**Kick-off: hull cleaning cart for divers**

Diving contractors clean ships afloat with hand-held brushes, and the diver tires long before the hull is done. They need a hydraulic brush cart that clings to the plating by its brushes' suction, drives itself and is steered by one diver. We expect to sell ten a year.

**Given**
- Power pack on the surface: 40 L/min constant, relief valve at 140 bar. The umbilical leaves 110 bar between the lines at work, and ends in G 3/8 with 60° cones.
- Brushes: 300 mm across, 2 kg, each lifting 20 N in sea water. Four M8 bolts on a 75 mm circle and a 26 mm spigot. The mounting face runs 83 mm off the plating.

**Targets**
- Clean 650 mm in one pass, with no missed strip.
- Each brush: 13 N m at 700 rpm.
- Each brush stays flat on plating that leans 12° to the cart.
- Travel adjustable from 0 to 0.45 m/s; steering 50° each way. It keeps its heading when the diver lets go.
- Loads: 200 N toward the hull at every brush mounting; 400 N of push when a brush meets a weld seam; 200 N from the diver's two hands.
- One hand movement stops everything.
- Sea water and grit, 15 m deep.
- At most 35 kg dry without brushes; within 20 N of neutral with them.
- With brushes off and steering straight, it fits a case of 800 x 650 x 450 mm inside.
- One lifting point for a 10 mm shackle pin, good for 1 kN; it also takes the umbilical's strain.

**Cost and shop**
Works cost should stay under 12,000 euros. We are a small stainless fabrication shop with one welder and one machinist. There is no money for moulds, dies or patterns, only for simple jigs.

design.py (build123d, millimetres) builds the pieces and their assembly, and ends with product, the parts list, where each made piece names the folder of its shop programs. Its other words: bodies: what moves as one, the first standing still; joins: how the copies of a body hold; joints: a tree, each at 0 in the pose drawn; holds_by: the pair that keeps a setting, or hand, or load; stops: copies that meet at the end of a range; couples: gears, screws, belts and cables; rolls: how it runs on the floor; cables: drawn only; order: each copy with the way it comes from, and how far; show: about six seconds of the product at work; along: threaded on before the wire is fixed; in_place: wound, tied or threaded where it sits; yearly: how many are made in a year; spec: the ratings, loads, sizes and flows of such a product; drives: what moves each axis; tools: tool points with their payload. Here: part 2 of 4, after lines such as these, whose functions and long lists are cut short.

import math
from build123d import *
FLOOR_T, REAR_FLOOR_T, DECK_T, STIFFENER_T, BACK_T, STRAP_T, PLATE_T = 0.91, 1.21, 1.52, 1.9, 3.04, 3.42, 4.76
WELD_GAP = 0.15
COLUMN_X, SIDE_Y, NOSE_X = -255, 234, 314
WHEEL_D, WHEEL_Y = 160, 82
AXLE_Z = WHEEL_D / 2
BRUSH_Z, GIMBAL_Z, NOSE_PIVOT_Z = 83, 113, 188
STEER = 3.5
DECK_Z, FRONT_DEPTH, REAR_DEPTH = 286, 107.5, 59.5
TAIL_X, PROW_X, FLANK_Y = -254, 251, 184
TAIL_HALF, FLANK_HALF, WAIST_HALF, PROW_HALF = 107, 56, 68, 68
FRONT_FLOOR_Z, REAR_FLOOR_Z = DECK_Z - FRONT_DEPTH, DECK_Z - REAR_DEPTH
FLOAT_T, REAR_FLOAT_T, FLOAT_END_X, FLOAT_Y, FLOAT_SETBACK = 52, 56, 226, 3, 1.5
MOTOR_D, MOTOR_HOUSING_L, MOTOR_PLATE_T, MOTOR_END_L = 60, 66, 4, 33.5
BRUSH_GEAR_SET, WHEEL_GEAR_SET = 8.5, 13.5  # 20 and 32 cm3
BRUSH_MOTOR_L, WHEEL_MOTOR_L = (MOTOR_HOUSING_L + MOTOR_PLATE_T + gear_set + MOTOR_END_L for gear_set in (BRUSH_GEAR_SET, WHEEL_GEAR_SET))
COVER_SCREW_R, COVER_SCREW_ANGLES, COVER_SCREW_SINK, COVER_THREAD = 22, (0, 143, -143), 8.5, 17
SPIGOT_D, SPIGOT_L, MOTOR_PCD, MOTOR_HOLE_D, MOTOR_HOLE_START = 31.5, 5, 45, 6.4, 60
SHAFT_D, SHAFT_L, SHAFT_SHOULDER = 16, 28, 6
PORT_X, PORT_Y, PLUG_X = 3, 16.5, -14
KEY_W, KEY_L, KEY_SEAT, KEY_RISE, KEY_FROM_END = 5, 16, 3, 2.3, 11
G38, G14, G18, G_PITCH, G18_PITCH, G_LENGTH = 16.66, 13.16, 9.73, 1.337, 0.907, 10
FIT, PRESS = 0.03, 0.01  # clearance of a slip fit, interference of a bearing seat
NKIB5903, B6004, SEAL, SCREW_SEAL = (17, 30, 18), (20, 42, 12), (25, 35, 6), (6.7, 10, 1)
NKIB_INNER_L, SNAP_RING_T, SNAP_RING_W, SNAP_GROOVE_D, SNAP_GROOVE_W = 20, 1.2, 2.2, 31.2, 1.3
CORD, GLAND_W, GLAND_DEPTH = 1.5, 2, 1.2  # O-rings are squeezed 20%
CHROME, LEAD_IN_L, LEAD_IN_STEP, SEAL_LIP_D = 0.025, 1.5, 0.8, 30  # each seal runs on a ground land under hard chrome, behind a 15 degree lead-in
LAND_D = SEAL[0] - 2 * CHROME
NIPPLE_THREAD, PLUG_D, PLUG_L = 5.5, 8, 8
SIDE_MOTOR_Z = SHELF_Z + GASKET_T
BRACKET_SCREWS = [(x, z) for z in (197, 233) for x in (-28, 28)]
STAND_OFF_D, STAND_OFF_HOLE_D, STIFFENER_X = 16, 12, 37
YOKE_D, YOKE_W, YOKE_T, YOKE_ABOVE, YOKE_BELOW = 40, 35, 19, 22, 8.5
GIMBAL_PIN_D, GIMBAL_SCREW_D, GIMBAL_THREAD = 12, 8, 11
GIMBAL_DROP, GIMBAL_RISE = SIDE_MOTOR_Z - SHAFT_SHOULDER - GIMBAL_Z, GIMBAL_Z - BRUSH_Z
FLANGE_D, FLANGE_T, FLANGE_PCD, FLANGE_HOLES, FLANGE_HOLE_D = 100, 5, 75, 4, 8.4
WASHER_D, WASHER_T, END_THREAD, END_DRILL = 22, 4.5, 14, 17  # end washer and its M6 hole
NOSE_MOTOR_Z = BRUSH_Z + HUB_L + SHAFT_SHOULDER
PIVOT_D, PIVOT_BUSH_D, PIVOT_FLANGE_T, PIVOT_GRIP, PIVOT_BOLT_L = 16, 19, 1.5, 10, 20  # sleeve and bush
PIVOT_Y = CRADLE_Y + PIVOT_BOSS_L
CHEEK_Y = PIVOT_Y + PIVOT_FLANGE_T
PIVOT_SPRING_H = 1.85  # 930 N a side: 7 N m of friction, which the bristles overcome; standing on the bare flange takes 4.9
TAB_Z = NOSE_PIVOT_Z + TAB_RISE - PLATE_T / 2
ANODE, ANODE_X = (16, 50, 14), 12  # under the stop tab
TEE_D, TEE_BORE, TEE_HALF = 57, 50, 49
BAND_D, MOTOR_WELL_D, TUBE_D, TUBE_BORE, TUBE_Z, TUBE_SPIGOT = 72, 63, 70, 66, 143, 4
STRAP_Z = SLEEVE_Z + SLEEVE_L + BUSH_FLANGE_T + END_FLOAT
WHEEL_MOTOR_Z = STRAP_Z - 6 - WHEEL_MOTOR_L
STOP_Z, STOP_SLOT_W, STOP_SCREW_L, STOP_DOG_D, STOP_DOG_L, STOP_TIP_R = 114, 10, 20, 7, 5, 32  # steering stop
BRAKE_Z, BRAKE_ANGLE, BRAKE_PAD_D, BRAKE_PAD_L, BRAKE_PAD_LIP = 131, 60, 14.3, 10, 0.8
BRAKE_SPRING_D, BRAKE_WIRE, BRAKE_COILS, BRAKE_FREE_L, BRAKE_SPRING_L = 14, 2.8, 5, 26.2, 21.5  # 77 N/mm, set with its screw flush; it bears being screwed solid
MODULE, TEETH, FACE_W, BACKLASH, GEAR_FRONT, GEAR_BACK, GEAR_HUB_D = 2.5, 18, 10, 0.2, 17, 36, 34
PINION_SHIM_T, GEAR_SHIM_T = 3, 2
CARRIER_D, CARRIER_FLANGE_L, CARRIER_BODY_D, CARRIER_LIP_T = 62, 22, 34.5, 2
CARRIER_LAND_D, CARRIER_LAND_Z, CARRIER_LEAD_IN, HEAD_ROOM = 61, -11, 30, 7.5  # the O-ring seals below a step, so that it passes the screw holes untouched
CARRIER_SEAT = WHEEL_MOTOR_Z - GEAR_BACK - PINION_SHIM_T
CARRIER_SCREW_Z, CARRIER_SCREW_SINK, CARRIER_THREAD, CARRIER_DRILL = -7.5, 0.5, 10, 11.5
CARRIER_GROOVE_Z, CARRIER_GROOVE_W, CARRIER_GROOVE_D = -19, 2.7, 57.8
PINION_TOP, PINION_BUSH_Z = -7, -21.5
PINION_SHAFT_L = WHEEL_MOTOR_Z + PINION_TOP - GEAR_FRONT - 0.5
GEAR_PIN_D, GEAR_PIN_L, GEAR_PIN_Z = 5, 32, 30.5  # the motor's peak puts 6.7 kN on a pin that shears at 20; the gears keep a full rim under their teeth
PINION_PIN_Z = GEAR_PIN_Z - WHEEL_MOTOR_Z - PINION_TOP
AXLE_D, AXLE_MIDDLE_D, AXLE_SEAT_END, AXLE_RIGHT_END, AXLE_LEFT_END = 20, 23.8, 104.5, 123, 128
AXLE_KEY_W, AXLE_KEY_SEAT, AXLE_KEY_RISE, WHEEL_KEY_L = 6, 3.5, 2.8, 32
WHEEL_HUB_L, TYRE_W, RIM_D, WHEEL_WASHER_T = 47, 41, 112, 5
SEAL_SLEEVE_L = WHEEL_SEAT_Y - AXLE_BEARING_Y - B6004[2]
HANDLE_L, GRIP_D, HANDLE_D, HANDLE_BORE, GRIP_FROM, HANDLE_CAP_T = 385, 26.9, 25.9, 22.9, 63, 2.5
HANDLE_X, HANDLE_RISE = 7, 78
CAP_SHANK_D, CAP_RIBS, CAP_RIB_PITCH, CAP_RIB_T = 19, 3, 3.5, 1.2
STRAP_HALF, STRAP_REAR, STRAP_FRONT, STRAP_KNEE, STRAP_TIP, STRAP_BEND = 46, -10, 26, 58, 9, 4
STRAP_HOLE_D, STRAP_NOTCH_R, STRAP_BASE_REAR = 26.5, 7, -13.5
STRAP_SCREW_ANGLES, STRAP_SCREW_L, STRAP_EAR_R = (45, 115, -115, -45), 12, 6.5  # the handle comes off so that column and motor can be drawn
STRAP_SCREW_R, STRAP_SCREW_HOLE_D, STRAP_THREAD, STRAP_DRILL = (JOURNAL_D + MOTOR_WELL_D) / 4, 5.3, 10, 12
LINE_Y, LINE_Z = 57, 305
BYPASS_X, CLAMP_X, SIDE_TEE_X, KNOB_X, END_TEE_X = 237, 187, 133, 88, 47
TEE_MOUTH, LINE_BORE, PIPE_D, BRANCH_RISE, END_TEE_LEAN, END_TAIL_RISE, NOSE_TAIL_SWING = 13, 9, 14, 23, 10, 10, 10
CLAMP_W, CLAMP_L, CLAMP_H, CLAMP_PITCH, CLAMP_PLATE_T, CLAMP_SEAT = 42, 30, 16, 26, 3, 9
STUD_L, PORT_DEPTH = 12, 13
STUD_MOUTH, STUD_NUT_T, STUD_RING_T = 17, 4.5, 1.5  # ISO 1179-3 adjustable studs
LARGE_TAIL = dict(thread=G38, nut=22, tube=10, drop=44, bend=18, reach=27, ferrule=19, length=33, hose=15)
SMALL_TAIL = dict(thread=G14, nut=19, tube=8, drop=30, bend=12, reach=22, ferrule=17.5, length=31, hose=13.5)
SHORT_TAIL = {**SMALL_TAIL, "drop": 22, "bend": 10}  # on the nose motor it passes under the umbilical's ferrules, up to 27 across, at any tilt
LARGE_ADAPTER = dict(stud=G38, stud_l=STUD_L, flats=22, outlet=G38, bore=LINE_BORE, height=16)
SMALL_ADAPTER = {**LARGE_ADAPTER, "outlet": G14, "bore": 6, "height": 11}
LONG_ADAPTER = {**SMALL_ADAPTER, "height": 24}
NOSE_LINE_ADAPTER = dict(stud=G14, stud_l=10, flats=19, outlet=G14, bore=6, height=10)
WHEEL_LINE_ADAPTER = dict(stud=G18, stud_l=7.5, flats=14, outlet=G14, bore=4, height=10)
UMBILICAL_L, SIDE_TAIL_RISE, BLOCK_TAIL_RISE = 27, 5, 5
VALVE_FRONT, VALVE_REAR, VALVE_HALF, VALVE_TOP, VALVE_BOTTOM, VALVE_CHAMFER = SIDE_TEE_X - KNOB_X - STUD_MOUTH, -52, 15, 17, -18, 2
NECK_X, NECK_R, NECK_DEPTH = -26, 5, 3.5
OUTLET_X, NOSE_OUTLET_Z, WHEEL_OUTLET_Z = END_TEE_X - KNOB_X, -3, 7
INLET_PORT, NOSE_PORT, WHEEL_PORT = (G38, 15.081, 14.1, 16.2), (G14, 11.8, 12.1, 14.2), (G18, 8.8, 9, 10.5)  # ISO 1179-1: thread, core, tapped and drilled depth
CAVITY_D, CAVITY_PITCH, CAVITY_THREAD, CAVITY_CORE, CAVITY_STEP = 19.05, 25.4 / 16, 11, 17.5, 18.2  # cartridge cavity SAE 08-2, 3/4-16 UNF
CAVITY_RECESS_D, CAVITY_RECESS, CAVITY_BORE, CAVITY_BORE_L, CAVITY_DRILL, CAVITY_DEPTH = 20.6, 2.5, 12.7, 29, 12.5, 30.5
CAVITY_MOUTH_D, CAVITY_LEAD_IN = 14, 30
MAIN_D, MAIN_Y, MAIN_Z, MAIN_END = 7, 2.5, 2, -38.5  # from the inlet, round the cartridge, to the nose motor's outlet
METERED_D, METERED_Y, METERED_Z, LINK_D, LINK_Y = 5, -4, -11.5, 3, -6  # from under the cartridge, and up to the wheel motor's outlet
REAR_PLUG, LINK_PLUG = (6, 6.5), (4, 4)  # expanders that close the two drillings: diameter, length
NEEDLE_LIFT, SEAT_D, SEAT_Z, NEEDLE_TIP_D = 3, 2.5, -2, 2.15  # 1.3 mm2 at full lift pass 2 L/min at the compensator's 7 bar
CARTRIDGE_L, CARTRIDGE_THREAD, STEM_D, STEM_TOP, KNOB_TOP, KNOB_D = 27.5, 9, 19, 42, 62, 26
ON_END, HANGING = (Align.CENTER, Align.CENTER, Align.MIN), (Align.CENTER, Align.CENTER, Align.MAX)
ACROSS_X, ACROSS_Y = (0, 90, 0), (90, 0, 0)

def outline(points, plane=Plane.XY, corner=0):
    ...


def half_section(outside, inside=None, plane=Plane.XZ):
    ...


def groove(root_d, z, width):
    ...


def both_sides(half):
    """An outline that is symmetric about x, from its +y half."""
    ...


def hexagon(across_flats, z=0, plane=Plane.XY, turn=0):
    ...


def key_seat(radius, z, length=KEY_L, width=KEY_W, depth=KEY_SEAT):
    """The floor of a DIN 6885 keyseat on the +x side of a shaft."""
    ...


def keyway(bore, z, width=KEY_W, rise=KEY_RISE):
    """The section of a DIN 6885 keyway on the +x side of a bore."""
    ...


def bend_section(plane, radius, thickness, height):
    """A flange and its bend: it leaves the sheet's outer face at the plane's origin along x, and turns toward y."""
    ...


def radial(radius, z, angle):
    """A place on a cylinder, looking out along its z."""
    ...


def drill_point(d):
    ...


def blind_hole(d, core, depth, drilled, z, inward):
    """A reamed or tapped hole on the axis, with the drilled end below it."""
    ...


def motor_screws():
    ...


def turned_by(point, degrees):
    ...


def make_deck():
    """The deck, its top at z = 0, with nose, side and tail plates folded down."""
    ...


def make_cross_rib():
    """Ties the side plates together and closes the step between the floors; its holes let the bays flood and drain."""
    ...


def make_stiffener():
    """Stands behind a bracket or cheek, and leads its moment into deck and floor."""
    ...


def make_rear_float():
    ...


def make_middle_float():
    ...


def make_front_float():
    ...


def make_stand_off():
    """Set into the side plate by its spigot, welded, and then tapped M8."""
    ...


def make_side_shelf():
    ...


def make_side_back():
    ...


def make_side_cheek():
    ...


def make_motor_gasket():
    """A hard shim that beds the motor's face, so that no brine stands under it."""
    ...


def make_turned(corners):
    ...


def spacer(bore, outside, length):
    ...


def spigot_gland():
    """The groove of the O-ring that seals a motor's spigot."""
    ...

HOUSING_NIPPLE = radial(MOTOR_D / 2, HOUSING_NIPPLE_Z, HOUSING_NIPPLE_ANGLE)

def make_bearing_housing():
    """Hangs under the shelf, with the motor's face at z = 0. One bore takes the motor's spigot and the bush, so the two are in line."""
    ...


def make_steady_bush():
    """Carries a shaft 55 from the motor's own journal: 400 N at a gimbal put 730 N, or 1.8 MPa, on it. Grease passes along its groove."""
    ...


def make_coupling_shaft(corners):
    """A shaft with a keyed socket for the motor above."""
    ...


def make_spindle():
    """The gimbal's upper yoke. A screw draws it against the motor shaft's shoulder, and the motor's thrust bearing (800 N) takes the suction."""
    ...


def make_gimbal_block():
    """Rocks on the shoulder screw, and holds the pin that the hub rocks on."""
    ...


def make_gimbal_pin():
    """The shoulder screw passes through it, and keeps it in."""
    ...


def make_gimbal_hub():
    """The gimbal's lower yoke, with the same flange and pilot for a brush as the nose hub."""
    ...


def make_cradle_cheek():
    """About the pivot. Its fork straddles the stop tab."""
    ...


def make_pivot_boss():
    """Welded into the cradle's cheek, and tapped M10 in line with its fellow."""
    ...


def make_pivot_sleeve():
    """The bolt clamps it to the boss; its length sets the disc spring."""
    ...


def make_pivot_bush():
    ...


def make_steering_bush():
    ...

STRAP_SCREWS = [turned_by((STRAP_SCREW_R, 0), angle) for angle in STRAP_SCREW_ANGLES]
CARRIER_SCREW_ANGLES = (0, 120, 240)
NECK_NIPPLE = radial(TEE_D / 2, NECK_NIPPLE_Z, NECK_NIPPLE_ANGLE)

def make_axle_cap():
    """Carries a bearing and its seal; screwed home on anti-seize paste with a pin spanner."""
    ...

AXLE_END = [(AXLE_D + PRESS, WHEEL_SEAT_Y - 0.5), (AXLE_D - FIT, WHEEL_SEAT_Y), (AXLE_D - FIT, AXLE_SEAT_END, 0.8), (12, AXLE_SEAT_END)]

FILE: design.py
AXLE = ([(12, -AXLE_RIGHT_END, 1.2), *((d, -z, *c) for d, z, *c in reversed(AXLE_END)), (AXLE_D + PRESS, -GEAR_BACK), (AXLE_MIDDLE_D, -GEAR_BACK, 0.3),
         (AXLE_MIDDLE_D, GEAR_FRONT, 0.3), (AXLE_D + PRESS, GEAR_FRONT), *AXLE_END, (12, AXLE_LEFT_END, 1.2)],)
AXLE_RELIEF_D, AXLE_RELIEF_W, AXLE_CENTRE_D = 9.4, 3, 4


def make_axle():
    with BuildPart() as axle:
        revolve(half_section(*AXLE), Axis.Z)
        for z in (AXLE_SEAT_END, -AXLE_SEAT_END - AXLE_RELIEF_W):
            revolve(groove(AXLE_RELIEF_D, z, AXLE_RELIEF_W), Axis.Z, mode=Mode.SUBTRACT)
        with Locations(Pos(0, 0, -AXLE_RIGHT_END), Pos(0, 0, AXLE_LEFT_END) * Rot(180, 0, 0)):
            Cone(AXLE_CENTRE_D / 2, 0, AXLE_CENTRE_D * math.sqrt(3) / 2, align=ON_END, mode=Mode.SUBTRACT)
        for z in (-WHEEL_Y, WHEEL_Y):
            extrude(key_seat(AXLE_D / 2, z, WHEEL_KEY_L, AXLE_KEY_W, AXLE_KEY_SEAT), AXLE_KEY_W, mode=Mode.SUBTRACT)
        with Locations((0, 0, GEAR_PIN_Z)):
            Cylinder(GEAR_PIN_D / 2, GEAR_PIN_L, rotation=ACROSS_X, mode=Mode.SUBTRACT)
    return axle.part


SEAL_SLEEVE = ([(LAND_D, 0, 0.3), (LAND_D, SEAL_SLEEVE_L - LEAD_IN_L), (LAND_D - LEAD_IN_STEP, SEAL_SLEEVE_L)], [(AXLE_D + FIT, 0, 0.3), (AXLE_D + FIT, SEAL_SLEEVE_L, 0.3)])
SLEEVE_GLAND_ROOT, SLEEVE_GLAND_Z = AXLE_D + 2 * GLAND_DEPTH, (SEAL_SLEEVE_L - GLAND_W) / 2
GEAR_SHIM = spacer(AXLE_D + 0.2, 26.5, GEAR_SHIM_T)
PINION_SHIM = spacer(NKIB5903[0] + 0.2, 21.5, PINION_SHIM_T)


def make_seal_sleeve():
    """The lip seal runs on it; an O-ring seals it to the axle."""
    with BuildPart() as sleeve:
        revolve(half_section(*SEAL_SLEEVE), Axis.Z)
        with Locations((0, 0, SLEEVE_GLAND_Z)):
            Cylinder(SLEEVE_GLAND_ROOT / 2, GLAND_W, align=ON_END, mode=Mode.SUBTRACT)
    return sleeve.part


def make_gear_shim():
    """One at each bearing; the pair is faced to set backlash and end float."""
    return make_turned(GEAR_SHIM)


def make_pinion_shim():
    """One on each side of the bearing's inner ring. They are faced as a pair to one sum: what passes from one to the other moves the pinion, by up to 0.5."""
    return make_turned(PINION_SHIM)


PINION_CARRIER = (
    [(CARRIER_BODY_D, -CARRIER_SEAT - CARRIER_LIP_T, 1), (CARRIER_BODY_D, -CARRIER_FLANGE_L), (CARRIER_LAND_D - FIT, -CARRIER_FLANGE_L, 0.6),
     (CARRIER_LAND_D - FIT, CARRIER_LAND_Z), (CARRIER_D - FIT, CARRIER_LAND_Z + 1), (CARRIER_D - FIT, 0, 0.5)],
    [(26, -CARRIER_SEAT - CARRIER_LIP_T, 0.3), (26, -CARRIER_SEAT), (NKIB5903[1], -CARRIER_SEAT), (NKIB5903[1], PINION_BUSH_Z, 0.3), (SPIGOT_D, PINION_BUSH_Z), (SPIGOT_D, 0, 0.4)])
SNAP_GROOVE_Z = NKIB5903[2] - CARRIER_SEAT


def make_pinion_carrier():
    """Bolts to the wheel motor and holds the pinion's bearing between a lip and a snap ring; the whole drops into the column."""
    with BuildPart() as carrier:
        revolve(half_section(*PINION_CARRIER), Axis.Z)
        revolve(groove(CARRIER_GROOVE_D, CARRIER_GROOVE_Z, CARRIER_GROOVE_W), Axis.Z, mode=Mode.SUBTRACT)
        revolve(spigot_gland(), Axis.Z, mode=Mode.SUBTRACT)
        with Locations((0, 0, SNAP_GROOVE_Z)):
            Cylinder(SNAP_GROOVE_D / 2, SNAP_GROOVE_W, align=ON_END, mode=Mode.SUBTRACT)
        with motor_screws():
            Hole(MOTOR_HOLE_D / 2)
        with Locations(*(radial(CARRIER_D / 2, CARRIER_SCREW_Z, a) for a in CARRIER_SCREW_ANGLES)):
            CounterBoreHole(4.2 / 2, 5 / 2, CARRIER_THREAD, CARRIER_DRILL)
    return carrier.part


PINION_SHOULDER, PINION_JOURNAL_D = NKIB_INNER_L + PINION_SHIM_T - CARRIER_SEAT - PINION_TOP, SEAL[0]
PINION_SHAFT = ([(NKIB5903[0] + PRESS, -PINION_SHAFT_L, 0.6), (NKIB5903[0] + PRESS, PINION_SHOULDER), (PINION_JOURNAL_D, PINION_SHOULDER, 1), (PINION_JOURNAL_D, 0, 0.5)],)


def make_pinion_shaft():
    """Of heat-treated steel, for the 325 MPa on its keyway's flank at the motor's peak. It slides on the motor's shaft, and its bearing alone sets its height."""
    with BuildPart() as shaft:
        add(make_coupling_shaft(PINION_SHAFT))
        with Locations((0, 0, PINION_PIN_Z)):
            Cylinder(GEAR_PIN_D / 2, GEAR_PIN_L, rotation=ACROSS_X, mode=Mode.SUBTRACT)
    return shaft.part


def strap_face():
    """The strap's flat middle. It is screwed to the turning tube, and stands clear of the motor, its adapters and its drain plug."""
    with BuildSketch() as sketch:
        add(outline(both_sides([(x, STRAP_HALF - STRAP_BEND - STRAP_T) for x in (STRAP_BASE_REAR, STRAP_FRONT)])))
        with Locations(*STRAP_SCREWS):
            Circle(STRAP_EAR_R)
        with Locations((PORT_X, PORT_Y), (PORT_X, -PORT_Y)):
            Circle(STRAP_HOLE_D / 2, mode=Mode.SUBTRACT)
        with Locations((PLUG_X, 0)):
            Circle(STRAP_NOTCH_R, mode=Mode.SUBTRACT)
    return sketch.sketch


def strap_leg(plane=Plane.XY):
    """One upright, with a saddle for the bar."""
    foot, top = STRAP_BEND + STRAP_T, HANDLE_RISE - STRAP_TIP
    with BuildSketch(plane) as sketch:
        add(outline([(STRAP_REAR, foot), (STRAP_FRONT, foot), (STRAP_FRONT, STRAP_KNEE), (HANDLE_X + 12, top), (HANDLE_X - 12, top), (STRAP_REAR, STRAP_KNEE)]))
        with Locations((HANDLE_X, HANDLE_RISE)):
            Circle(HANDLE_D / 2 + WELD_GAP, mode=Mode.SUBTRACT)
    return sketch.sketch


def make_handle_strap():
    outer = STRAP_BEND + STRAP_T
    with BuildPart() as strap:
        extrude(strap_face(), STRAP_T, dir=(0, 0, 1))
        for side in (1, -1):
            across = Plane(((STRAP_REAR + STRAP_FRONT) / 2, side * (STRAP_HALF - outer), 0), x_dir=(0, side, 0), z_dir=(side, 0, 0))
            extrude(bend_section(across, STRAP_BEND, STRAP_T, outer), (STRAP_FRONT - STRAP_REAR) / 2, both=True)
            extrude(strap_leg(Plane.XZ.offset(-side * STRAP_HALF)), STRAP_T, dir=(0, -side, 0))
        with Locations(*((x, y, STRAP_T) for x, y in STRAP_SCREWS)):
            Hole(STRAP_SCREW_HOLE_D / 2, STRAP_T)
    return strap.part


BAR_HALF = HANDLE_L / 2 - HANDLE_CAP_T
HANDLE_BAR = (
    [(GRIP_D, -BAR_HALF), (GRIP_D, -GRIP_FROM - 2), (HANDLE_D, -GRIP_FROM), (HANDLE_D, GRIP_FROM), (GRIP_D, GRIP_FROM + 2), (GRIP_D, BAR_HALF)],
    [(HANDLE_BORE, -BAR_HALF), (HANDLE_BORE, BAR_HALF)])
BAR_DRAIN_D = 3


def make_handle_bar():
    """From 26.9 x 2 tube; both grips are knurled."""
    with BuildPart() as bar:
        revolve(half_section(*HANDLE_BAR), Axis.Z)
        with BuildSketch(Plane.YZ):
            Circle(BAR_DRAIN_D / 2)  # floods and drains the bar
        extrude(amount=-GRIP_D, mode=Mode.SUBTRACT)
    return bar.part


# ---------------------------------------------------------------- valve block

INLET = Location(Plane((VALVE_FRONT, 0, 0), x_dir=(0, 0, -1), z_dir=(1, 0, 0)))
NOSE_OUTLET = Location(Plane((OUTLET_X, VALVE_HALF, NOSE_OUTLET_Z), x_dir=(1, 0, 0), z_dir=(0, 1, 0)))
WHEEL_OUTLET = Location(Plane((OUTLET_X, -VALVE_HALF, WHEEL_OUTLET_Z), x_dir=(-1, 0, 0), z_dir=(0, -1, 0)))
BLOCK_PORTS = [(INLET, INLET_PORT, G_PITCH), (NOSE_OUTLET, NOSE_PORT, G_PITCH), (WHEEL_OUTLET, WHEEL_PORT, G18_PITCH)]
MAIN_START = INLET * Pos(-MAIN_Z, MAIN_Y, -INLET_PORT[3])
REAR_PLUG_SEAT = Location(Plane((VALVE_REAR, METERED_Y, METERED_Z), x_dir=(0, 0, 1), z_dir=(-1, 0, 0)))
LINK_PLUG_SEAT = Location(Plane((OUTLET_X, LINK_Y, VALVE_BOTTOM), x_dir=(1, 0, 0), z_dir=(0, 0, -1)))
DRILLINGS = [(MAIN_START, MAIN_D, MAIN_START.position.X - MAIN_END), (REAR_PLUG_SEAT, METERED_D, -VALVE_REAR - METERED_D / 2), (LINK_PLUG_SEAT, LINK_D, WHEEL_OUTLET_Z - VALVE_BOTTOM - LINK_D),
             (REAR_PLUG_SEAT, *REAR_PLUG), (LINK_PLUG_SEAT, *LINK_PLUG)]
CAVITY_CONE = (CAVITY_MOUTH_D - CAVITY_BORE) / 2 / math.tan(math.radians(CAVITY_LEAD_IN))
CAVITY = [(d, VALVE_TOP - depth) for d, depth in (
    (CAVITY_DRILL, CAVITY_DEPTH), (CAVITY_DRILL, CAVITY_BORE_L), (CAVITY_BORE, CAVITY_BORE_L), (CAVITY_BORE, CAVITY_STEP + CAVITY_CONE), (CAVITY_MOUTH_D, CAVITY_STEP), (CAVITY_CORE, CAVITY_STEP),
    (CAVITY_CORE, CAVITY_THREAD), (CAVITY_D, CAVITY_THREAD), (CAVITY_D, CAVITY_RECESS), (CAVITY_RECESS_D, CAVITY_RECESS), (CAVITY_RECESS_D, 0))]
NECK_Y = VALVE_HALF - NECK_DEPTH + NECK_R


def drilling(seat, d, depth):
    """The half section of a drilled hole that runs against a seat's z."""
    return outline([(0, 0), (d / 2, 0), (d / 2, -depth), (0, -depth - drill_point(d))], Plane(seat.position, x_dir=seat.x_axis.direction, z_dir=-seat.y_axis.direction))


def make_valve_block():
    """The line passes through it to the nose motor. The cartridge draws the wheel motor's oil from the line, and gives it to an outlet of its own."""
    with BuildPart() as block:
        with Locations((VALVE_REAR, 0, VALVE_BOTTOM)):
            Box(VALVE_FRONT - VALVE_REAR, 2 * VALVE_HALF, VALVE_TOP - VALVE_BOTTOM, align=(Align.MIN, Align.CENTER, Align.MIN))
        chamfer(block.edges().filter_by(Axis.X), VALVE_CHAMFER)
        with Locations((NECK_X, NECK_Y), (NECK_X, -NECK_Y)):
            Hole(NECK_R)
        with Locations((NECK_X, 0, VALVE_TOP - NECK_DEPTH)):
            Box(2 * NECK_R, 2 * VALVE_HALF, NECK_DEPTH, align=ON_END, mode=Mode.SUBTRACT)
        revolve(half_section(CAVITY), Axis.Z, mode=Mode.SUBTRACT)
        for seat, (d, core, tapped, drilled), _ in BLOCK_PORTS:
            revolve(drilling(seat, core, drilled), seat.z_axis, mode=Mode.SUBTRACT)
            with Locations(seat):
                Hole(d / 2, tapped)
        for seat, d, depth in DRILLINGS:
            revolve(drilling(seat, d, depth), seat.z_axis, mode=Mode.SUBTRACT)
    return block.part


# ---------------------------------------------------------------- bought: motors, gears, wheels

SPOOL_D, SPOOL_FROM, SPOOL_TO = 28, 6, 52


def cover_screws(z):
    return [Rot(0, 0, angle) * Pos(COVER_SCREW_R, 0, z) for angle in COVER_SCREW_ANGLES]


def make_motor_housing():
    """Its mounting face is at z = 0, the shaft points down."""
    with BuildPart() as housing:
        revolve(half_section(
            [(SPIGOT_D - FIT, -SPIGOT_L, 0.5), (SPIGOT_D - FIT, 0), (MOTOR_D, 0, 0.8), (MOTOR_D, MOTOR_HOUSING_L, 0.4)],
            [(19.1, -SPIGOT_L), (19.1, SPOOL_FROM - 0.05), (SPOOL_D + 0.06, SPOOL_FROM - 0.05), (SPOOL_D + 0.06, SPOOL_TO + 0.05), (0, SPOOL_TO + 0.05), (0, MOTOR_HOUSING_L)]), Axis.Z)
        with motor_screws():
            Cylinder(6 / 2, 12, align=ON_END, mode=Mode.SUBTRACT)
        with Locations(*cover_screws(MOTOR_HOUSING_L)):
            Hole(8 / 2, COVER_THREAD)
    return housing.part


def make_motor_cover(gear_set):
    """Distributor plate, gear set and end cover, with its two ports and the drain plug."""
    seams = (MOTOR_HOUSING_L + MOTOR_PLATE_T, MOTOR_HOUSING_L + MOTOR_PLATE_T + gear_set)
    top = seams[1] + MOTOR_END_L
    skin = [corner for z in seams for corner in ((MOTOR_D, z - 0.2), (MOTOR_D - 0.4, z), (MOTOR_D, z + 0.2))]
    with BuildPart() as cover:
        revolve(half_section([(MOTOR_D, MOTOR_HOUSING_L, 0.4), *skin, (MOTOR_D, top, 0.8)]), Axis.Z)
        with Locations((PORT_X, PORT_Y, top), (PORT_X, -PORT_Y, top)):
            CounterBoreHole(LINE_BORE / 2, G38 / 2, 14, top - MOTOR_HOUSING_L - MOTOR_PLATE_T)
        with Locations(*cover_screws(top)):
            CounterBoreHole(8.4 / 2, 13.6 / 2, COVER_SCREW_SINK)
        with Locations((PLUG_X, 0, top)):
            Cylinder(6.3, 6, align=ON_END)
        extrude(Pos(PLUG_X, 0) * hexagon(5, top + 6), -4, mode=Mode.SUBTRACT)
    return cover.part


MOTOR_SHAFT_END = -SHAFT_SHOULDER - SHAFT_L


def make_motor_shaft():
    with BuildPart() as shaft:
        revolve(half_section([(SHAFT_D - FIT, MOTOR_SHAFT_END, 0.6), (SHAFT_D - FIT, -SHAFT_SHOULDER), (19, -SHAFT_SHOULDER), (19, SPOOL_FROM), (SPOOL_D, SPOOL_FROM), (SPOOL_D, SPOOL_TO)]), Axis.Z)
        extrude(key_seat(SHAFT_D / 2, MOTOR_SHAFT_END + KEY_FROM_END), KEY_W, mode=Mode.SUBTRACT)
        revolve(blind_hole(6, 5, END_THREAD, END_DRILL, MOTOR_SHAFT_END, 1), Axis.Z, mode=Mode.SUBTRACT)
    return shaft.part


def make_bevel_gear(bore):
    """A mitre gear with the apex of its pitch cone at the origin, and a cross hole in its hub."""
    lean = math.sqrt(0.5)
    cone = MODULE * TEETH / 2 / lean
    toe, addendum, dedendum = 1 - FACE_W / cone, MODULE, 1.2 * MODULE
    pressure = math.radians(20)

    def on_back_cone(rise, share=1):
        return 2 * share * lean * (cone + rise), share * lean * (cone - rise)

    def gap_flank(rise):
        radius, base = cone + rise, cone * math.cos(pressure)
        roll = math.acos(min(base / radius, 1))
        angle = (math.pi * MODULE / 2 + BACKLASH / 2) / (2 * cone) + math.tan(roll) - roll - math.tan(pressure) + pressure
        return radius * math.sin(angle), radius * math.cos(angle) - cone

    def gap(share):
        plane = Plane((share * cone * lean, 0, share * cone * lean), x_dir=(0, 1, 0), z_dir=(-lean, 0, -lean))
        root, low, pitch, tip = (Vector(*gap_flank(rise)) * share for rise in (-dedendum, -0.7 * MODULE, 0.2 * MODULE, 1.2 * MODULE))
        with BuildSketch(plane) as sketch:
            with BuildLine():
                Polyline((0, root.Y), root, low)
                ThreePointArc(low, pitch, tip)
                Line(tip, (0, tip.Y))
                mirror(about=Plane.YZ)
            make_face()
        return sketch.sketch

    heel_root = on_back_cone(-dedendum - 1)
    toe_root = (2 * toe * cone / lean - 2 * GEAR_FRONT, GEAR_FRONT)
    blank = [toe_root, on_back_cone(addendum, toe), on_back_cone(addendum), heel_root, (GEAR_HUB_D, heel_root[1]), (GEAR_HUB_D, GEAR_BACK, 1)]
    with BuildPart() as space:
        loft([gap(toe - 0.05), gap(1.05)])
    with BuildPart() as gear:
        revolve(half_section(blank, [(bore, GEAR_FRONT), (bore, GEAR_BACK)]), Axis.Z)
        with PolarLocations(0, TEETH, 180 / TEETH):
            add(space.part, mode=Mode.SUBTRACT)
        with Locations((0, 0, GEAR_PIN_Z)):
            Cylinder(GEAR_PIN_D / 2, 2 * GEAR_HUB_D, rotation=ACROSS_X, mode=Mode.SUBTRACT)
    return gear.part


def make_tyre():
    """Solid rubber, with two grooves in its tread and a raised ring on each wall."""
    crown, rim, half = WHEEL_D / 2, RIM_D / 2, TYRE_W / 2
    with BuildPart() as tyre:
        with BuildSketch(Plane.XZ):
            with BuildLine():
                Polyline((rim, 0), (rim, half - 2), (rim + 3, half), (rim + 6, half), (rim + 7, half - 1), (rim + 9, half - 1), (rim + 10, half - 0.2))
                ThreePointArc((rim + 10, half - 0.2), (crown - 9, half - 1.4), (crown - 5, half - 4))
                Polyline((crown - 5, half - 4), (crown - 4.5, 13.5), (crown - 0.8, 12), (crown - 0.3, 6.5), (crown - 2.5, 5.8), (crown - 2.5, 4.2), (crown, 3.5), (crown, 0))
                mirror(about=Plane.XZ)
            make_face()
        revolve(axis=Axis.Z)
    return tyre.part


def make_wheel_centre():
    """A dished disc between hub and rim."""
    edge = TYRE_W / 2 - 2
    half = [(40, WHEEL_HUB_L / 2, 1), (46, 13), (58, 9), (RIM_D - 26, 6), (RIM_D - 20, 11), (RIM_D - 12, 12), (RIM_D - 8, edge), (RIM_D, edge)]
    bore = [(AXLE_D, side * WHEEL_HUB_L / 2, 0.5) for side in (-1, 1)]
    with BuildPart() as centre:
        revolve(half_section([*((d, -z, *c) for d, z, *c in half), *reversed(half)], bore), Axis.Z)
        extrude(keyway(AXLE_D, 0, AXLE_KEY_W, AXLE_KEY_RISE), WHEEL_HUB_L, both=True, mode=Mode.SUBTRACT)
    return centre.part


# ---------------------------------------------------------------- bought: valves and fittings (BSP threads, 60 degree cones)

def make_adapter(stud, stud_l, flats, outlet, bore, height):
    """Screws into a port below z = 0; the mouth of a hose end's nut stands at its height."""
    with BuildPart() as adapter:
        revolve(half_section([(stud, -stud_l, 0.8), (stud, 0), (flats - 0.5, 0), (flats - 0.5, 2), (outlet, 2), (outlet, height + G_LENGTH, 0.8)]), Axis.Z)
        extrude(hexagon(flats, 2), height - 5)
        Hole(bore / 2)
    return adapter.part


def make_ferrule(ferrule, length, hose):
    """With the marks of the eight crimping jaws."""
    with BuildPart() as sleeve:
        revolve(half_section([(ferrule, 0, 1.5), (ferrule, length, 0.5)], [(0, 0), (0, 5), (hose, 5), (hose, length)]), Axis.Z)
        with Locations((0, 0, 6)):
            with PolarLocations(ferrule / 2, 8, 22.5):
                Box(0.8, ferrule / 4, length, align=ON_END, mode=Mode.SUBTRACT)
    return sleeve.part


def make_tail(thread, nut, tube, drop, bend, reach, ferrule, length, hose):
    """A crimped 90 degree hose end. The mouth of its swivel nut is at the origin; the hose leaves along +x."""
    nut_l = nut - 6
    outlet = Plane((reach, 0, drop), z_dir=(1, 0, 0))
    with BuildLine(Plane.XZ) as way:
        FilletPolyline((0, G_LENGTH), (0, drop), (reach + 5, drop), radius=bend)
    with BuildPart() as tail:
        extrude(hexagon(nut), nut_l)
        revolve(half_section([(nut, 0), (nut * 1.2, 1.2), (nut * 1.2, nut_l - 4), (nut - 5, nut_l)]), Axis.Z, mode=Mode.INTERSECT)
        with BuildSketch(Plane.XY.offset(G_LENGTH)):
            Circle(tube / 2)
        sweep(path=way.line)
        with Locations(outlet):
            add(make_ferrule(ferrule, length, hose))
        Cylinder(thread / 2, G_LENGTH, align=ON_END, mode=Mode.SUBTRACT)
        with BuildSketch(Plane.XY.offset(G_LENGTH)):
            Circle(tube / 2 - 1.5)
        sweep(path=way.line, mode=Mode.SUBTRACT)
    return tail.part


BRANCH, REAR_LEG = (0, 1, 0), (-1, 0, 0)


def tee_legs(run):
    return (((1, 0, 0), run), (REAR_LEG, run), (BRANCH, G38))


def make_tee(run, bore, stud):
    """The run lies along x, a G 3/8 branch along +y. Two legs are cones for swivel nuts.

    The third is a stud that is set at any angle; its lock nut then presses a retaining ring and O-ring onto the port's face.
    """
    collar = Plane((0, 0, 0), z_dir=stud)
    with BuildPart() as tee:
        Box(21, 21, 21)
        fillet(tee.edges(), 2)
        for way, thread in tee_legs(run):
            with Locations(Plane((0, 0, 0), z_dir=way)):
                Cylinder(thread / 2, STUD_MOUTH + STUD_L if way == stud else TEE_MOUTH + G_LENGTH, align=ON_END)
        extrude(hexagon(22, STUD_MOUTH - STUD_RING_T, collar), -STUD_NUT_T)  # nut and seal are captive, and drawn as part of the tee
        with Locations(collar.offset(STUD_MOUTH)):
            Cylinder(21.5 / 2, STUD_RING_T, align=HANGING)
        Cylinder(bore / 2, 60, rotation=ACROSS_X, mode=Mode.SUBTRACT)
        Cylinder(bore / 2 - 0.2, 30, rotation=(-90, 0, 0), align=ON_END, mode=Mode.SUBTRACT)
    return tee.part


def socket_ends(length, depth=PORT_DEPTH):
    """The passage through a fitting with a female G 3/8 thread at each end."""
    return half_section([(G38, 0), (G38, depth), (LINE_BORE, depth), (LINE_BORE, length - depth), (G38, length - depth), (G38, length)])


LINK_L, SOCKET_L, BALL_VALVE_HALF = BYPASS_X - SIDE_TEE_X - 2 * TEE_MOUTH, SIDE_TEE_X - END_TEE_X - 2 * STUD_MOUTH, LINE_Y - STUD_MOUTH


def make_link_pipe():
    with BuildPart() as pipe:
        Cylinder(PIPE_D / 2, LINK_L, align=ON_END)
        extrude(hexagon(22), 19)
        extrude(hexagon(22, LINK_L), -19)
        revolve(socket_ends(LINK_L, G_LENGTH), Axis.Z, mode=Mode.SUBTRACT)
    return pipe.part


def make_return_socket():
    with BuildPart() as socket:
        extrude(hexagon(22), SOCKET_L)
        revolve(socket_ends(SOCKET_L), Axis.Z, mode=Mode.SUBTRACT)
    return socket.part


def make_umbilical_adapter():
    """Its swivel nut seats on the tee's cone, and the umbilical's on its G 3/8 nose."""
    with BuildPart() as adapter:
        revolve(half_section([(20, 0), (20, UMBILICAL_L - G_LENGTH - 1), (G38, UMBILICAL_L - G_LENGTH - 1), (G38, UMBILICAL_L, 0.8)]), Axis.Z)
        extrude(hexagon(22, 2), 13)
        revolve(half_section([(G38, 0), (G38, G_LENGTH), (LINE_BORE, G_LENGTH), (LINE_BORE, UMBILICAL_L)]), Axis.Z, mode=Mode.SUBTRACT)
    return adapter.part


BALL_D, BALL_BODY, STOP_PIN_R, STOP_PIN_D = 18, 34, 13, 4


def make_ball_valve_body():
    """Its bore lies along y, the stem stands up."""
    with BuildPart() as body:
        Box(BALL_BODY, 38, BALL_BODY)
        chamfer(body.edges().filter_by(Axis.Y), 2)
        extrude(hexagon(27, plane=Plane.XZ), 36, both=True)
        Cylinder(11.5, 2 * BALL_VALVE_HALF, rotation=(90, 0, 0))
        with Locations((-STOP_PIN_R, STOP_PIN_D / 2, BALL_BODY / 2)):
            Cylinder(STOP_PIN_D / 2, 4, align=ON_END)
        revolve(Plane.XZ.offset(-BALL_VALVE_HALF) * socket_ends(2 * BALL_VALVE_HALF), Axis.Y, mode=Mode.SUBTRACT)
        Sphere(BALL_D / 2 + FIT, rotation=(0, 0, 45), mode=Mode.SUBTRACT)
        Cylinder(4.5 + FIT, BALL_BODY, align=ON_END, mode=Mode.SUBTRACT)
    return body.part


def make_ball_valve_lever():
    """Ball, stem, stop plate and cranked lever, shut. It opens with a quarter turn to the left."""
    top = BALL_BODY / 2 + 0.5
    with BuildLine(Plane.XZ) as crank:
        FilletPolyline((0, top + 9), (17, top + 9), (37, top + 38), (106, top + 41), radius=10)
    with BuildPart() as lever:
        Sphere(BALL_D / 2, rotation=(0, 0, 45))
        Cylinder(4.5, top + 3, align=ON_END)
        Cylinder(LINE_BORE / 2, 2 * BALL_D, rotation=(0, 90, 0), mode=Mode.SUBTRACT)
        with BuildSketch(Plane.XY.offset(top)):
            Circle(STOP_PIN_R + 1.5)
            with Locations((STOP_PIN_D, 0)):
                Rectangle(20, 20, align=(Align.MAX, Align.MIN), mode=Mode.SUBTRACT)
            Circle(10.5)
        extrude(amount=2.5)
        with Locations((0, 0, top + 2.5)):
            Cone(10.5, 9.5, 13, align=ON_END)
        extrude(hexagon(10, top + 15.5), 6)
        with BuildSketch(Plane.YZ):
            with Locations((0, top + 9)):
                Circle(6)
        sweep(path=crank.line)
        with Locations(Plane(crank.line @ 1, z_dir=crank.line % 1)):
            Sphere(6.3)
    return lever.part


def make_flow_valve_body():
    """A cartridge: oil enters at its side, passes the needle, and leaves by its nose."""  # its compensator and its two O-rings are left out
    nose, thread_end, recess = VALVE_TOP - CARTRIDGE_L, VALVE_TOP - CARTRIDGE_THREAD, VALVE_TOP - CAVITY_RECESS
    outside = [(CAVITY_BORE - FIT, nose, 0.5), (CAVITY_BORE - FIT, thread_end), (CAVITY_D, thread_end, 0.8), (CAVITY_D, recess), (STEM_D, recess), (STEM_D, STEM_TOP)]
    inside = [(6, nose), (6, SEAT_Z - 1), (SEAT_D, SEAT_Z - 1), (SEAT_D, SEAT_Z), (9, SEAT_Z), (9, 14), (12.2, 14), (12.2, 18 + NEEDLE_LIFT), (10, 18 + NEEDLE_LIFT), (10, STEM_TOP)]
    with BuildPart() as body:
        extrude(hexagon(22, VALVE_TOP), 7)
        Hole(STEM_D / 2)
        revolve(half_section(outside, inside), Axis.Z)
        with Locations((0, 0, MAIN_Z)):
            Cylinder(2, CAVITY_D, rotation=ACROSS_X, mode=Mode.SUBTRACT)
    return body.part


def make_flow_valve_knob():
    """Needle and fluted knob, half open. The needle's slim taper spreads the wheels' speed evenly over three turns; the cone above it shuts."""
    lift = NEEDLE_LIFT / 2
    point = ((NEEDLE_TIP_D, SEAT_Z - NEEDLE_LIFT), (SEAT_D - 0.01, SEAT_Z), (SEAT_D + 3, SEAT_Z + 1.5), (SEAT_D + 3, 7))
    needle = [(d, z + lift) for d, z in (*point, (9 - FIT, 8), (9 - FIT, 14), (12, 14), (12, 18), (10, 18))]
    with BuildPart() as knob:
        revolve(half_section([*needle, (10, STEM_TOP + 4), (19.6, STEM_TOP + 4), (19.6, STEM_TOP - 4), (KNOB_D - 2, STEM_TOP - 4, 0.8), (KNOB_D, KNOB_TOP)]), Axis.Z)
        with Locations((0, 0, KNOB_TOP)):
            Hole(18 / 2, 5)
            with PolarLocations(KNOB_D / 2 + 0.4, 16):
                Hole(1.4, 14)
    return knob.part


def make_knob_cap():
    return make_turned(([(18, KNOB_TOP - 4), (18, KNOB_TOP), (KNOB_D, KNOB_TOP), (KNOB_D, KNOB_TOP + 2.5, 1.2)],))


def make_expander(d, length):
    """As set: the ball that is driven into it spreads its serrated sleeve until this bites, in a drilled hole of up to 0.1 over size."""
    with BuildPart() as plug:
        Cylinder(d / 2 + 0.02, length, align=HANGING)
        Hole(d / 2 - 0.6, 0.5)
    return plug.part


def make_handle_cap():
    """A ribbed tube plug."""
    length = CAP_RIBS * CAP_RIB_PITCH
    with BuildPart() as cap:
        revolve(half_section([(CAP_SHANK_D, -length), (CAP_SHANK_D, 0), (GRIP_D, 0), (GRIP_D, HANDLE_CAP_T, 1)]), Axis.Z)
        with Locations(*((0, 0, k * CAP_RIB_PITCH - length) for k in range(CAP_RIBS))):
            Cylinder(HANDLE_BORE / 2 + 0.04, CAP_RIB_T, align=ON_END)
        Cylinder(CAP_SHANK_D / 2 - 1.5, length, align=HANGING, mode=Mode.SUBTRACT)
    return cap.part


def make_cable_tie():
    """Drawn tight round the cross hose."""
    hose = LARGE_TAIL["hose"]
    with BuildPart() as tie:
        Cylinder(hose / 2 + 1.2, 4.8)
        with Locations((hose / 2, 0)):
            Box(5, 6, 7, align=(Align.MIN, Align.CENTER, Align.CENTER))
        Hole(hose / 2)
    return tie.part

def clamp_screws(z=0):
    return Locations((0, CLAMP_PITCH / 2, z), (0, -CLAMP_PITCH / 2, z))


def make_clamp_half():
    """DIN 3015-1, size 2; the pipe's axis is x."""
    with BuildPart() as half:
        Box(CLAMP_L, CLAMP_W, CLAMP_H, align=ON_END)
        fillet(half.edges().filter_by(Axis.Z), 3)
        split(bisect_by=Plane.XY.offset(0.3))
        Cylinder(PIPE_D / 2, 2 * CLAMP_L, rotation=(0, 90, 0), mode=Mode.SUBTRACT)
        with clamp_screws(CLAMP_H):
            CounterBoreHole(6.6 / 2, 12 / 2, CLAMP_H - CLAMP_SEAT)
    return half.part


def make_clamp_plate():
    with BuildPart() as plate:
        Box(CLAMP_L, CLAMP_W, CLAMP_PLATE_T, align=ON_END)
        with clamp_screws():
            Cylinder(11.8 / 2, CLAMP_PLATE_T + 6.5, align=ON_END)
            Hole(6 / 2)
    return plate.part


# ---------------------------------------------------------------- bought: standard parts

def make_ring(bore, outside, width):
    return make_turned(([(outside, 0), (outside, width)], [(bore, 0), (bore, width)]))


def make_bearing(bore, outside, width, inner_l=None):
    """Inner and outer ring."""
    land, inner_l = bore + 0.32 * (outside - bore), inner_l or width
    inner = make_turned(([(land, 0), (land, inner_l)], [(bore, 0, 0.3), (bore, inner_l, 0.3)]))
    outer = make_turned(([(outside, 0, 0.3), (outside, width, 0.3)], [(land + 0.4, 0), (land + 0.4, width)]))
    return inner, outer


def make_snap_ring():
    """Flat, and without lugs."""
    with BuildPart() as ring:
        Cylinder(SNAP_GROOVE_D / 2, SNAP_RING_T, align=ON_END)
        Hole(SNAP_GROOVE_D / 2 - SNAP_RING_W)
        Box(SNAP_GROOVE_D, 5, 3 * SNAP_RING_T, align=(Align.MIN, Align.CENTER, Align.CENTER), mode=Mode.SUBTRACT)
    return ring.part


def make_brake_spring():
    """As fitted."""  # its coils are drawn as one wall
    return make_ring(BRAKE_SPRING_D - 2 * BRAKE_WIRE, BRAKE_SPRING_D, BRAKE_SPRING_L)


def make_lip_seal():
    """Rubber-cased, with its back on z = 0. The sea presses its lip on; grease pumped in behind lifts the lip, and flushes grit out."""
    bore, outside, width = SEAL
    return make_turned(([(outside + 0.2, 0, 0.4), (outside + 0.2, width)], [(bore + 3, 0), (bore - 0.4, width / 2 - 0.3), (bore - 0.4, width / 2 + 0.3), (bore + 2, width)]))


def make_grease_nipple():
    """DIN 71412 A, M6."""  # its ball and spring are left out
    with BuildPart() as nipple:
        revolve(half_section([(6, -NIPPLE_THREAD, 0.6), (6, 3), (4.6, 4), (4.6, 5.5), (6.5, 7), (6.5, 8), (4, 10)]), Axis.Z)
        extrude(hexagon(7), 3)
    return nipple.part


def make_socket_plug(d, length, key, point):
    """A headless screw, its top face at z = 0."""
    with BuildPart() as plug:
        revolve(half_section([(point, -length), (d, (d - point) / 2 - length), (d, 0, 0.5)]), Axis.Z)
        extrude(hexagon(key), -length / 2, mode=Mode.SUBTRACT)
    return plug.part


def make_anode():
    """Gives itself up for the iron motors and steel valves."""
    with BuildPart() as anode:
        Box(*ANODE, align=HANGING)
        fillet(anode.edges().filter_by(Axis.Z), 4)
        Hole(6.6 / 2)
    return anode.part


def make_o_ring(bore, cord):
    with BuildPart() as ring:
        Torus((bore + cord) / 2, cord / 2)
    return ring.part


def make_key(width, length):
    """DIN 6885 A, standing on the floor of its seat at x = 0."""
    with BuildPart() as key:
        extrude(key_seat(0, 0, length, width, 0), width)
    return key.part


def make_cap_screw(length, d=6, head=10, key=5):
    """ISO 4762."""
    with BuildPart() as screw:
        revolve(half_section([(d, -length, d / 10), (d, 0), (head, 0), (head, d, d / 10)]), Axis.Z)
        extrude(hexagon(key, d), -0.55 * d, mode=Mode.SUBTRACT)
    return screw.part


def cover_screw_length(motor_length):
    return round(motor_length - MOTOR_HOUSING_L + 4)


def make_cover_screw(motor_length):
    return make_cap_screw(cover_screw_length(motor_length), 8, 13, 6)


def make_countersunk_screw(d, length):
    """ISO 10642."""
    with BuildPart() as screw:
        revolve(half_section([(d, -length, d / 10), (d, -0.62 * d), (2.24 * d, 0)]), Axis.Z)
        extrude(hexagon(d - 2), -0.44 * d, mode=Mode.SUBTRACT)
    return screw.part


def make_set_screw():
    """ISO 4026 M8 x 8."""
    with BuildPart() as screw:
        revolve(half_section([(5.5, -8), (8, -6.75), (8, 0)]), Axis.Z)
        extrude(hexagon(4), -3.1, mode=Mode.SUBTRACT)
    return screw.part


def make_button_screw():
    """ISO 7380 M5."""
    with BuildPart() as screw:
        revolve(half_section([(5, -STRAP_SCREW_L, 0.6), (5, 0), (9.5, 0), (9.5, 0.4), (8.6, 1.1), (3.8, 2.75)]), Axis.Z)
        extrude(hexagon(3, 2.75), -1.6, mode=Mode.SUBTRACT)
    return screw.part


def make_gimbal_screw():
    """ISO 7379, the end of its shoulder at z = 0."""
    with BuildPart() as screw:
        revolve(half_section([(6, -GIMBAL_THREAD, 0.6), (6, 0), (GIMBAL_SCREW_D - FIT, 0), (GIMBAL_SCREW_D - FIT, YOKE_W), (13, YOKE_W), (13, YOKE_W + 5.5, 0.6)]), Axis.Z)
        extrude(hexagon(4, YOKE_W + 5.5), -3.3, mode=Mode.SUBTRACT)
    return screw.part


def make_gear_pin():
    """ISO 8748, 5.2 across when free."""  # its coils are drawn as one wall
    return make_turned(spacer(2.6, GEAR_PIN_D + 0.05, GEAR_PIN_L))


def nut_crown(across_flats, z, height):
    """The cones that break the corners of a hexagon."""
    return half_section([(across_flats, z), (1.2 * across_flats, z + across_flats / 17), (1.2 * across_flats, z + height - across_flats / 17), (across_flats, z + height)])


def make_pivot_bolt():
    """ISO 4017 M10."""
    with BuildPart() as bolt:
        extrude(hexagon(16), 6.4)
        revolve(nut_crown(15.9, 0, 6.4), Axis.Z, mode=Mode.INTERSECT)
        revolve(half_section([(10, -PIVOT_BOLT_L, 0.6), (10, 0)]), Axis.Z)
    return bolt.part


def make_disc_spring(outside, bore, thickness, height):
    """As fitted, its rim on z = 0."""
    return make_turned(([(outside, 0), (outside, thickness)], [(bore, height - thickness), (bore, height)]))


def make_axle_nut(height, crown):
    with BuildPart() as nut:
        extrude(hexagon(18), height)
        revolve(nut_crown(17.8, 0, height), Axis.Z, mode=Mode.INTERSECT)
        revolve(half_section(crown), Axis.Z)
        Cylinder(12 / 2, 14.4, align=ON_END, mode=Mode.SUBTRACT)
    return nut.part


def make_dome_nut():
    """DIN 1587 M12."""
    with BuildPart() as nut:
        with Locations((0, 0, 15.45)):
            Sphere(8.55)
        split(bisect_by=Plane.XY.offset(15.45))
        add(make_axle_nut(9.6, [(17.1, 9.6), (17.1, 15.45)]))
    return nut.part


def make_lock_nut():
    """ISO 7040 M12."""
    return make_axle_nut(10.8, [(16.9, 10.8), (16.9, 14.4, 1.25)])


def make_gimbal_nut():
    """ISO 7040 M6."""
    with BuildPart() as nut:
        extrude(hexagon(10), 5.2)
        revolve(nut_crown(9.9, 0, 5.2), Axis.Z, mode=Mode.INTERSECT)
        revolve(half_section([(9.4, 5.2), (9.4, 7, 0.6)]), Axis.Z)
        Hole(6 / 2)
    return nut.part


def make_stop_screw():
    """ISO 4028 M10, the tip of its dog at z = 0."""
    with BuildPart() as screw:
        revolve(half_section([(STOP_DOG_D, 0, 0.4), (STOP_DOG_D, STOP_DOG_L), (10, STOP_DOG_L, 0.9), (10, STOP_SCREW_L, 0.9)]), Axis.Z)
        extrude(hexagon(5, STOP_SCREW_L), -6, mode=Mode.SUBTRACT)
    return screw.part


# ---------------------------------------------------------------- places

def about(point, way, angle):
    return Pos(*point) * Location((0, 0, 0), way, angle) * Pos(*(-Vector(*point)))


def place(origin, x, z):
    return Location(Plane(origin, x_dir=x, z_dir=z))


# Without brushes the cart leans forward about its axle, until the rim of the nose flange meets the floor.
REACH = (NOSE_X - COLUMN_X) * math.cos(math.radians(STEER)) + FLANGE_D / 2 - 0.5
LEAN = math.degrees(math.atan2(BRUSH_Z - AXLE_Z, REACH) + math.asin(AXLE_Z / math.hypot(REACH, BRUSH_Z - AXLE_Z)))
CART = about((COLUMN_X, 0, AXLE_Z), turned_by((0, 1), STEER) + (0,), LEAN)
FLIP = Rot(180, 0, 0)
SIDES = (-1, 1)  # right, left

SLEEVE = CART * Pos(COLUMN_X, 0, AXLE_Z)
COLUMN = SLEEVE * Rot(0, 0, STEER)
WHEEL_MOTOR = COLUMN * Pos(0, 0, WHEEL_MOTOR_Z)
AXLE_LINE = COLUMN * place((0, 0, 0), (0, 0, 1), (0, 1, 0))
AXLE_ENDS = [AXLE_LINE * FLIP, AXLE_LINE]
HANDLE = AXLE_LINE * Pos(STRAP_Z + HANDLE_RISE, HANDLE_X, 0)

FLOAT_LAYERS = [CART * Pos(0, 0, FRONT_FLOOR_Z + FLOOR_T + (k + 0.5) * FLOAT_T) * turn for k in range(2) for turn in (FLIP, Location())]
STIFFENERS = [CART * Rot(0, 0, facing) * place((reach - DECK_T, side * offset + STIFFENER_T / 2, FRONT_FLOOR_Z + FLOOR_T), (0, 0, 1), (0, -1, 0))
              for facing, reach, offset in ((-90, FLANK_Y, STIFFENER_X), (90, FLANK_Y, STIFFENER_X), (0, PROW_X, CHEEK_Y + PLATE_T / 2)) for side in SIDES]
STAND_OFFS = [CART * place((x, side * FLANK_Y, z), (1, 0, 0), (0, side, 0)) for side in SIDES for x, z in BRACKET_SCREWS]
SIDE_AXES = [CART * Pos(0, side * SIDE_Y, SIDE_MOTOR_Z) for side in SIDES]
BRACKETS = [axis * Rot(0, 0, side * 90) for side, axis in zip(SIDES, SIDE_AXES)]
SIDE_MOTORS = [axis * Rot(0, 0, 90) for axis in SIDE_AXES]
SIDE_SHAFTS = [axis * Rot(0, 0, STEER) for axis in SIDE_AXES]
SPINDLES = [shaft * Pos(0, 0, -SHAFT_SHOULDER) for shaft in SIDE_SHAFTS]
GIMBALS = [spindle * Pos(0, 0, -GIMBAL_DROP) for spindle in SPINDLES]
GIMBAL_HUBS = [gimbal * Rot(0, -LEAN, 0) * Pos(0, 0, -GIMBAL_RISE) for gimbal in GIMBALS]  # they hang plumb
GIMBAL_SCREWS = [gimbal * Rot(ACROSS_X) * Pos(0, 0, -YOKE_W / 2) for gimbal in GIMBALS]
NOSE_MOTOR = CART * Pos(NOSE_X, 0, NOSE_MOTOR_Z) * Rot(0, 0, 180)
NOSE_PLANE = CART * place((NOSE_X, 0, NOSE_PIVOT_Z), (1, 0, 0), (0, -1, 0))
PIVOTS = [CART * place((NOSE_X, side * PIVOT_Y, NOSE_PIVOT_Z), (1, 0, 0), (0, side, 0)) for side in SIDES]
NOSE_SHAFT = NOSE_MOTOR * Rot(0, 0, 45)
NOSE_HUB = NOSE_SHAFT * Pos(0, 0, BRUSH_Z - NOSE_MOTOR_Z)
ANODE_SEAT = CART * Pos(PROW_X + ANODE_X, 0, TAB_Z)
BRAKE = SLEEVE * radial(BAND_D / 2, BRAKE_Z, BRAKE_ANGLE)
NIPPLES = [*(motor * HOUSING_NIPPLE for motor in SIDE_MOTORS), COLUMN * NECK_NIPPLE * Pos(0, 0, NIPPLE_THREAD - (TEE_D - TEE_BORE) / 2)]
KEY_PLACE = Pos(SHAFT_D / 2 - KEY_SEAT, 0, MOTOR_SHAFT_END + KEY_FROM_END)
MOTOR_SCREWS = [Rot(0, 0, MOTOR_HOLE_START + 120 * k) * Pos(MOTOR_PCD / 2, 0, 0) for k in range(3)]


def ports(motor, height):
    return [motor * Pos(PORT_X, side * PORT_Y, height) for side in SIDES]


SIDE_PORTS = [port for motor in SIDE_MOTORS for port in ports(motor, BRUSH_MOTOR_L)]  # right front, right rear, left front, left rear
NOSE_PORTS = ports(NOSE_MOTOR, BRUSH_MOTOR_L)[::-1]
WHEEL_PORTS = ports(WHEEL_MOTOR, WHEEL_MOTOR_L)


def on_line(x, side):
    return CART * Pos(x, side * LINE_Y, LINE_Z)


ALONG_LINE = Rot(0, 90, 0)
BYPASS_TEES = [on_line(BYPASS_X, side) * Rot(90 + side * 90, 0, 0) for side in SIDES]
SIDE_TEES = [on_line(SIDE_TEE_X, side) * Rot(90 - side * (90 - BRANCH_RISE), 0, 0) for side in SIDES]
END_TEE = on_line(END_TEE_X, -1) * Rot(END_TEE_LEAN, 0, 0)
FLOW_VALVE = on_line(KNOB_X, 1)
LARGE_TAILS = [*(port * Pos(0, 0, LARGE_ADAPTER["height"]) * Rot(0, 0, turn) for port, turn in zip(SIDE_PORTS, (0, 0, 180, 180))),
               *(tee * Rot(0, side * SIDE_TAIL_RISE, 0) * place((0, TEE_MOUTH, 0), (-1, 0, 0), (0, 1, 0)) for side, tee in zip(SIDES, SIDE_TEES))]
SMALL_TAILS = [*(port * Pos(0, 0, LONG_ADAPTER["height"]) for port in WHEEL_PORTS),
               *(END_TEE * Rot(0, side * END_TAIL_RISE, 0) * place((0, side * TEE_MOUTH, 0), (-side, 0, 0), (0, side, 0)) for side in (1, -1))]
BLOCK_TAILS = [FLOW_VALVE * WHEEL_OUTLET * Pos(0, 0, WHEEL_LINE_ADAPTER["height"]) * Rot(0, 0, -END_TAIL_RISE),
               FLOW_VALVE * NOSE_OUTLET * Pos(0, 0, NOSE_LINE_ADAPTER["height"]) * Rot(0, 0, -BLOCK_TAIL_RISE)]
NOSE_TAILS = [port * Pos(0, 0, SMALL_ADAPTER["height"]) * Rot(0, 0, -side * (90 - NOSE_TAIL_SWING)) for side, port in zip(SIDES, NOSE_PORTS)]
CROSS_HOSE = [((9, 107, 338), (0.42, -0.76, -0.5)), ((27, 0, 298), (0, -1, 0)), ((9, -107, 338), (-0.42, -0.76, 0.5))]
BALL_VALVE = CART * Pos(BYPASS_X, 0, LINE_Z)

if __name__ == "__main__":
    stiffener, rear_float, middle_float, front_float = make_stiffener(), make_rear_float(), make_middle_float(), make_front_float()
    stand_off, steady_bush, pivot_bush, steering_bush = make_stand_off(), make_steady_bush(), make_pivot_bush(), make_steering_bush()
    side_shelf, side_back, side_cheek, cradle_cheek = make_side_shelf(), make_side_back(), make_side_cheek(), make_cradle_cheek()
    gasket, housing, spindle = make_motor_gasket(), make_bearing_housing(), make_spindle()
    gimbal_block, gimbal_pin, gimbal_hub = make_gimbal_block(), make_gimbal_pin(), make_gimbal_hub()
    gimbal_screw, gimbal_washer, gimbal_nut = make_gimbal_screw(), make_ring(6.4, 12, 1.6), make_gimbal_nut()
    axle_cap, seal_sleeve, handle_cap = make_axle_cap(), make_seal_sleeve(), make_handle_cap()
    motor_housing, motor_shaft, brush_cover = make_motor_housing(), make_motor_shaft(), make_motor_cover(BRUSH_GEAR_SET)
    brush_cover_screw, wheel_cover_screw = make_cover_screw(BRUSH_MOTOR_L), make_cover_screw(WHEEL_MOTOR_L)
    inner_5903, outer_5903 = make_bearing(*NKIB5903, NKIB_INNER_L)
    inner_6004, outer_6004 = make_bearing(*B6004)
    lip_seal, cap_o_ring, tyre, wheel_centre, wheel_washer = make_lip_seal(), make_o_ring(47, CORD), make_tyre(), make_wheel_centre(), make_ring(13, 35, WHEEL_WASHER_T)
    spigot_o_ring, sleeve_o_ring, screw_seal, nipple = make_o_ring(31, CORD), make_o_ring(19.5, CORD), make_ring(*SCREW_SEAL), make_grease_nipple()
    shaft_key, wheel_key, gear_pin, gear_shim = make_key(KEY_W, KEY_L), make_key(AXLE_KEY_W, WHEEL_KEY_L), make_gear_pin(), make_gear_shim()
    pinion_shim = make_pinion_shim()
    housing_screw, wheel_motor_screw, spindle_screw, clamp_screw, nose_motor_screw = (make_cap_screw(length) for length in (50, 30, 25, 25, 12))
    bracket_screw, carrier_screw, strap_screw = make_cap_screw(16, 8, 13, 6), make_countersunk_screw(5, 16), make_button_screw()
    pivot_boss, pivot_sleeve, pivot_bolt, pivot_spring = make_pivot_boss(), make_pivot_sleeve(), make_pivot_bolt(), make_disc_spring(31.5, 16.3, 1.25, PIVOT_SPRING_H)
    large_adapter, small_adapter, long_adapter = make_adapter(**LARGE_ADAPTER), make_adapter(**SMALL_ADAPTER), make_adapter(**LONG_ADAPTER)
    large_tail, small_tail, short_tail = make_tail(**LARGE_TAIL), make_tail(**SMALL_TAIL), make_tail(**SHORT_TAIL)
    bypass_tee, line_tee = make_tee(G38, LINE_BORE, BRANCH), make_tee(G38, LINE_BORE, REAR_LEG)
    link_pipe, umbilical_adapter, clamp_half, clamp_plate = make_link_pipe(), make_umbilical_adapter(), make_clamp_half(), make_clamp_plate()

    assembly = Compound(children=[
        CART * Pos(0, 0, DECK_Z) * make_deck(),  # Deck-1
        CART * place((-FLANK_HALF, 0, FRONT_FLOOR_Z), (0, 0, 1), (1, 0, 0)) * make_cross_rib(),  # Cross rib-1
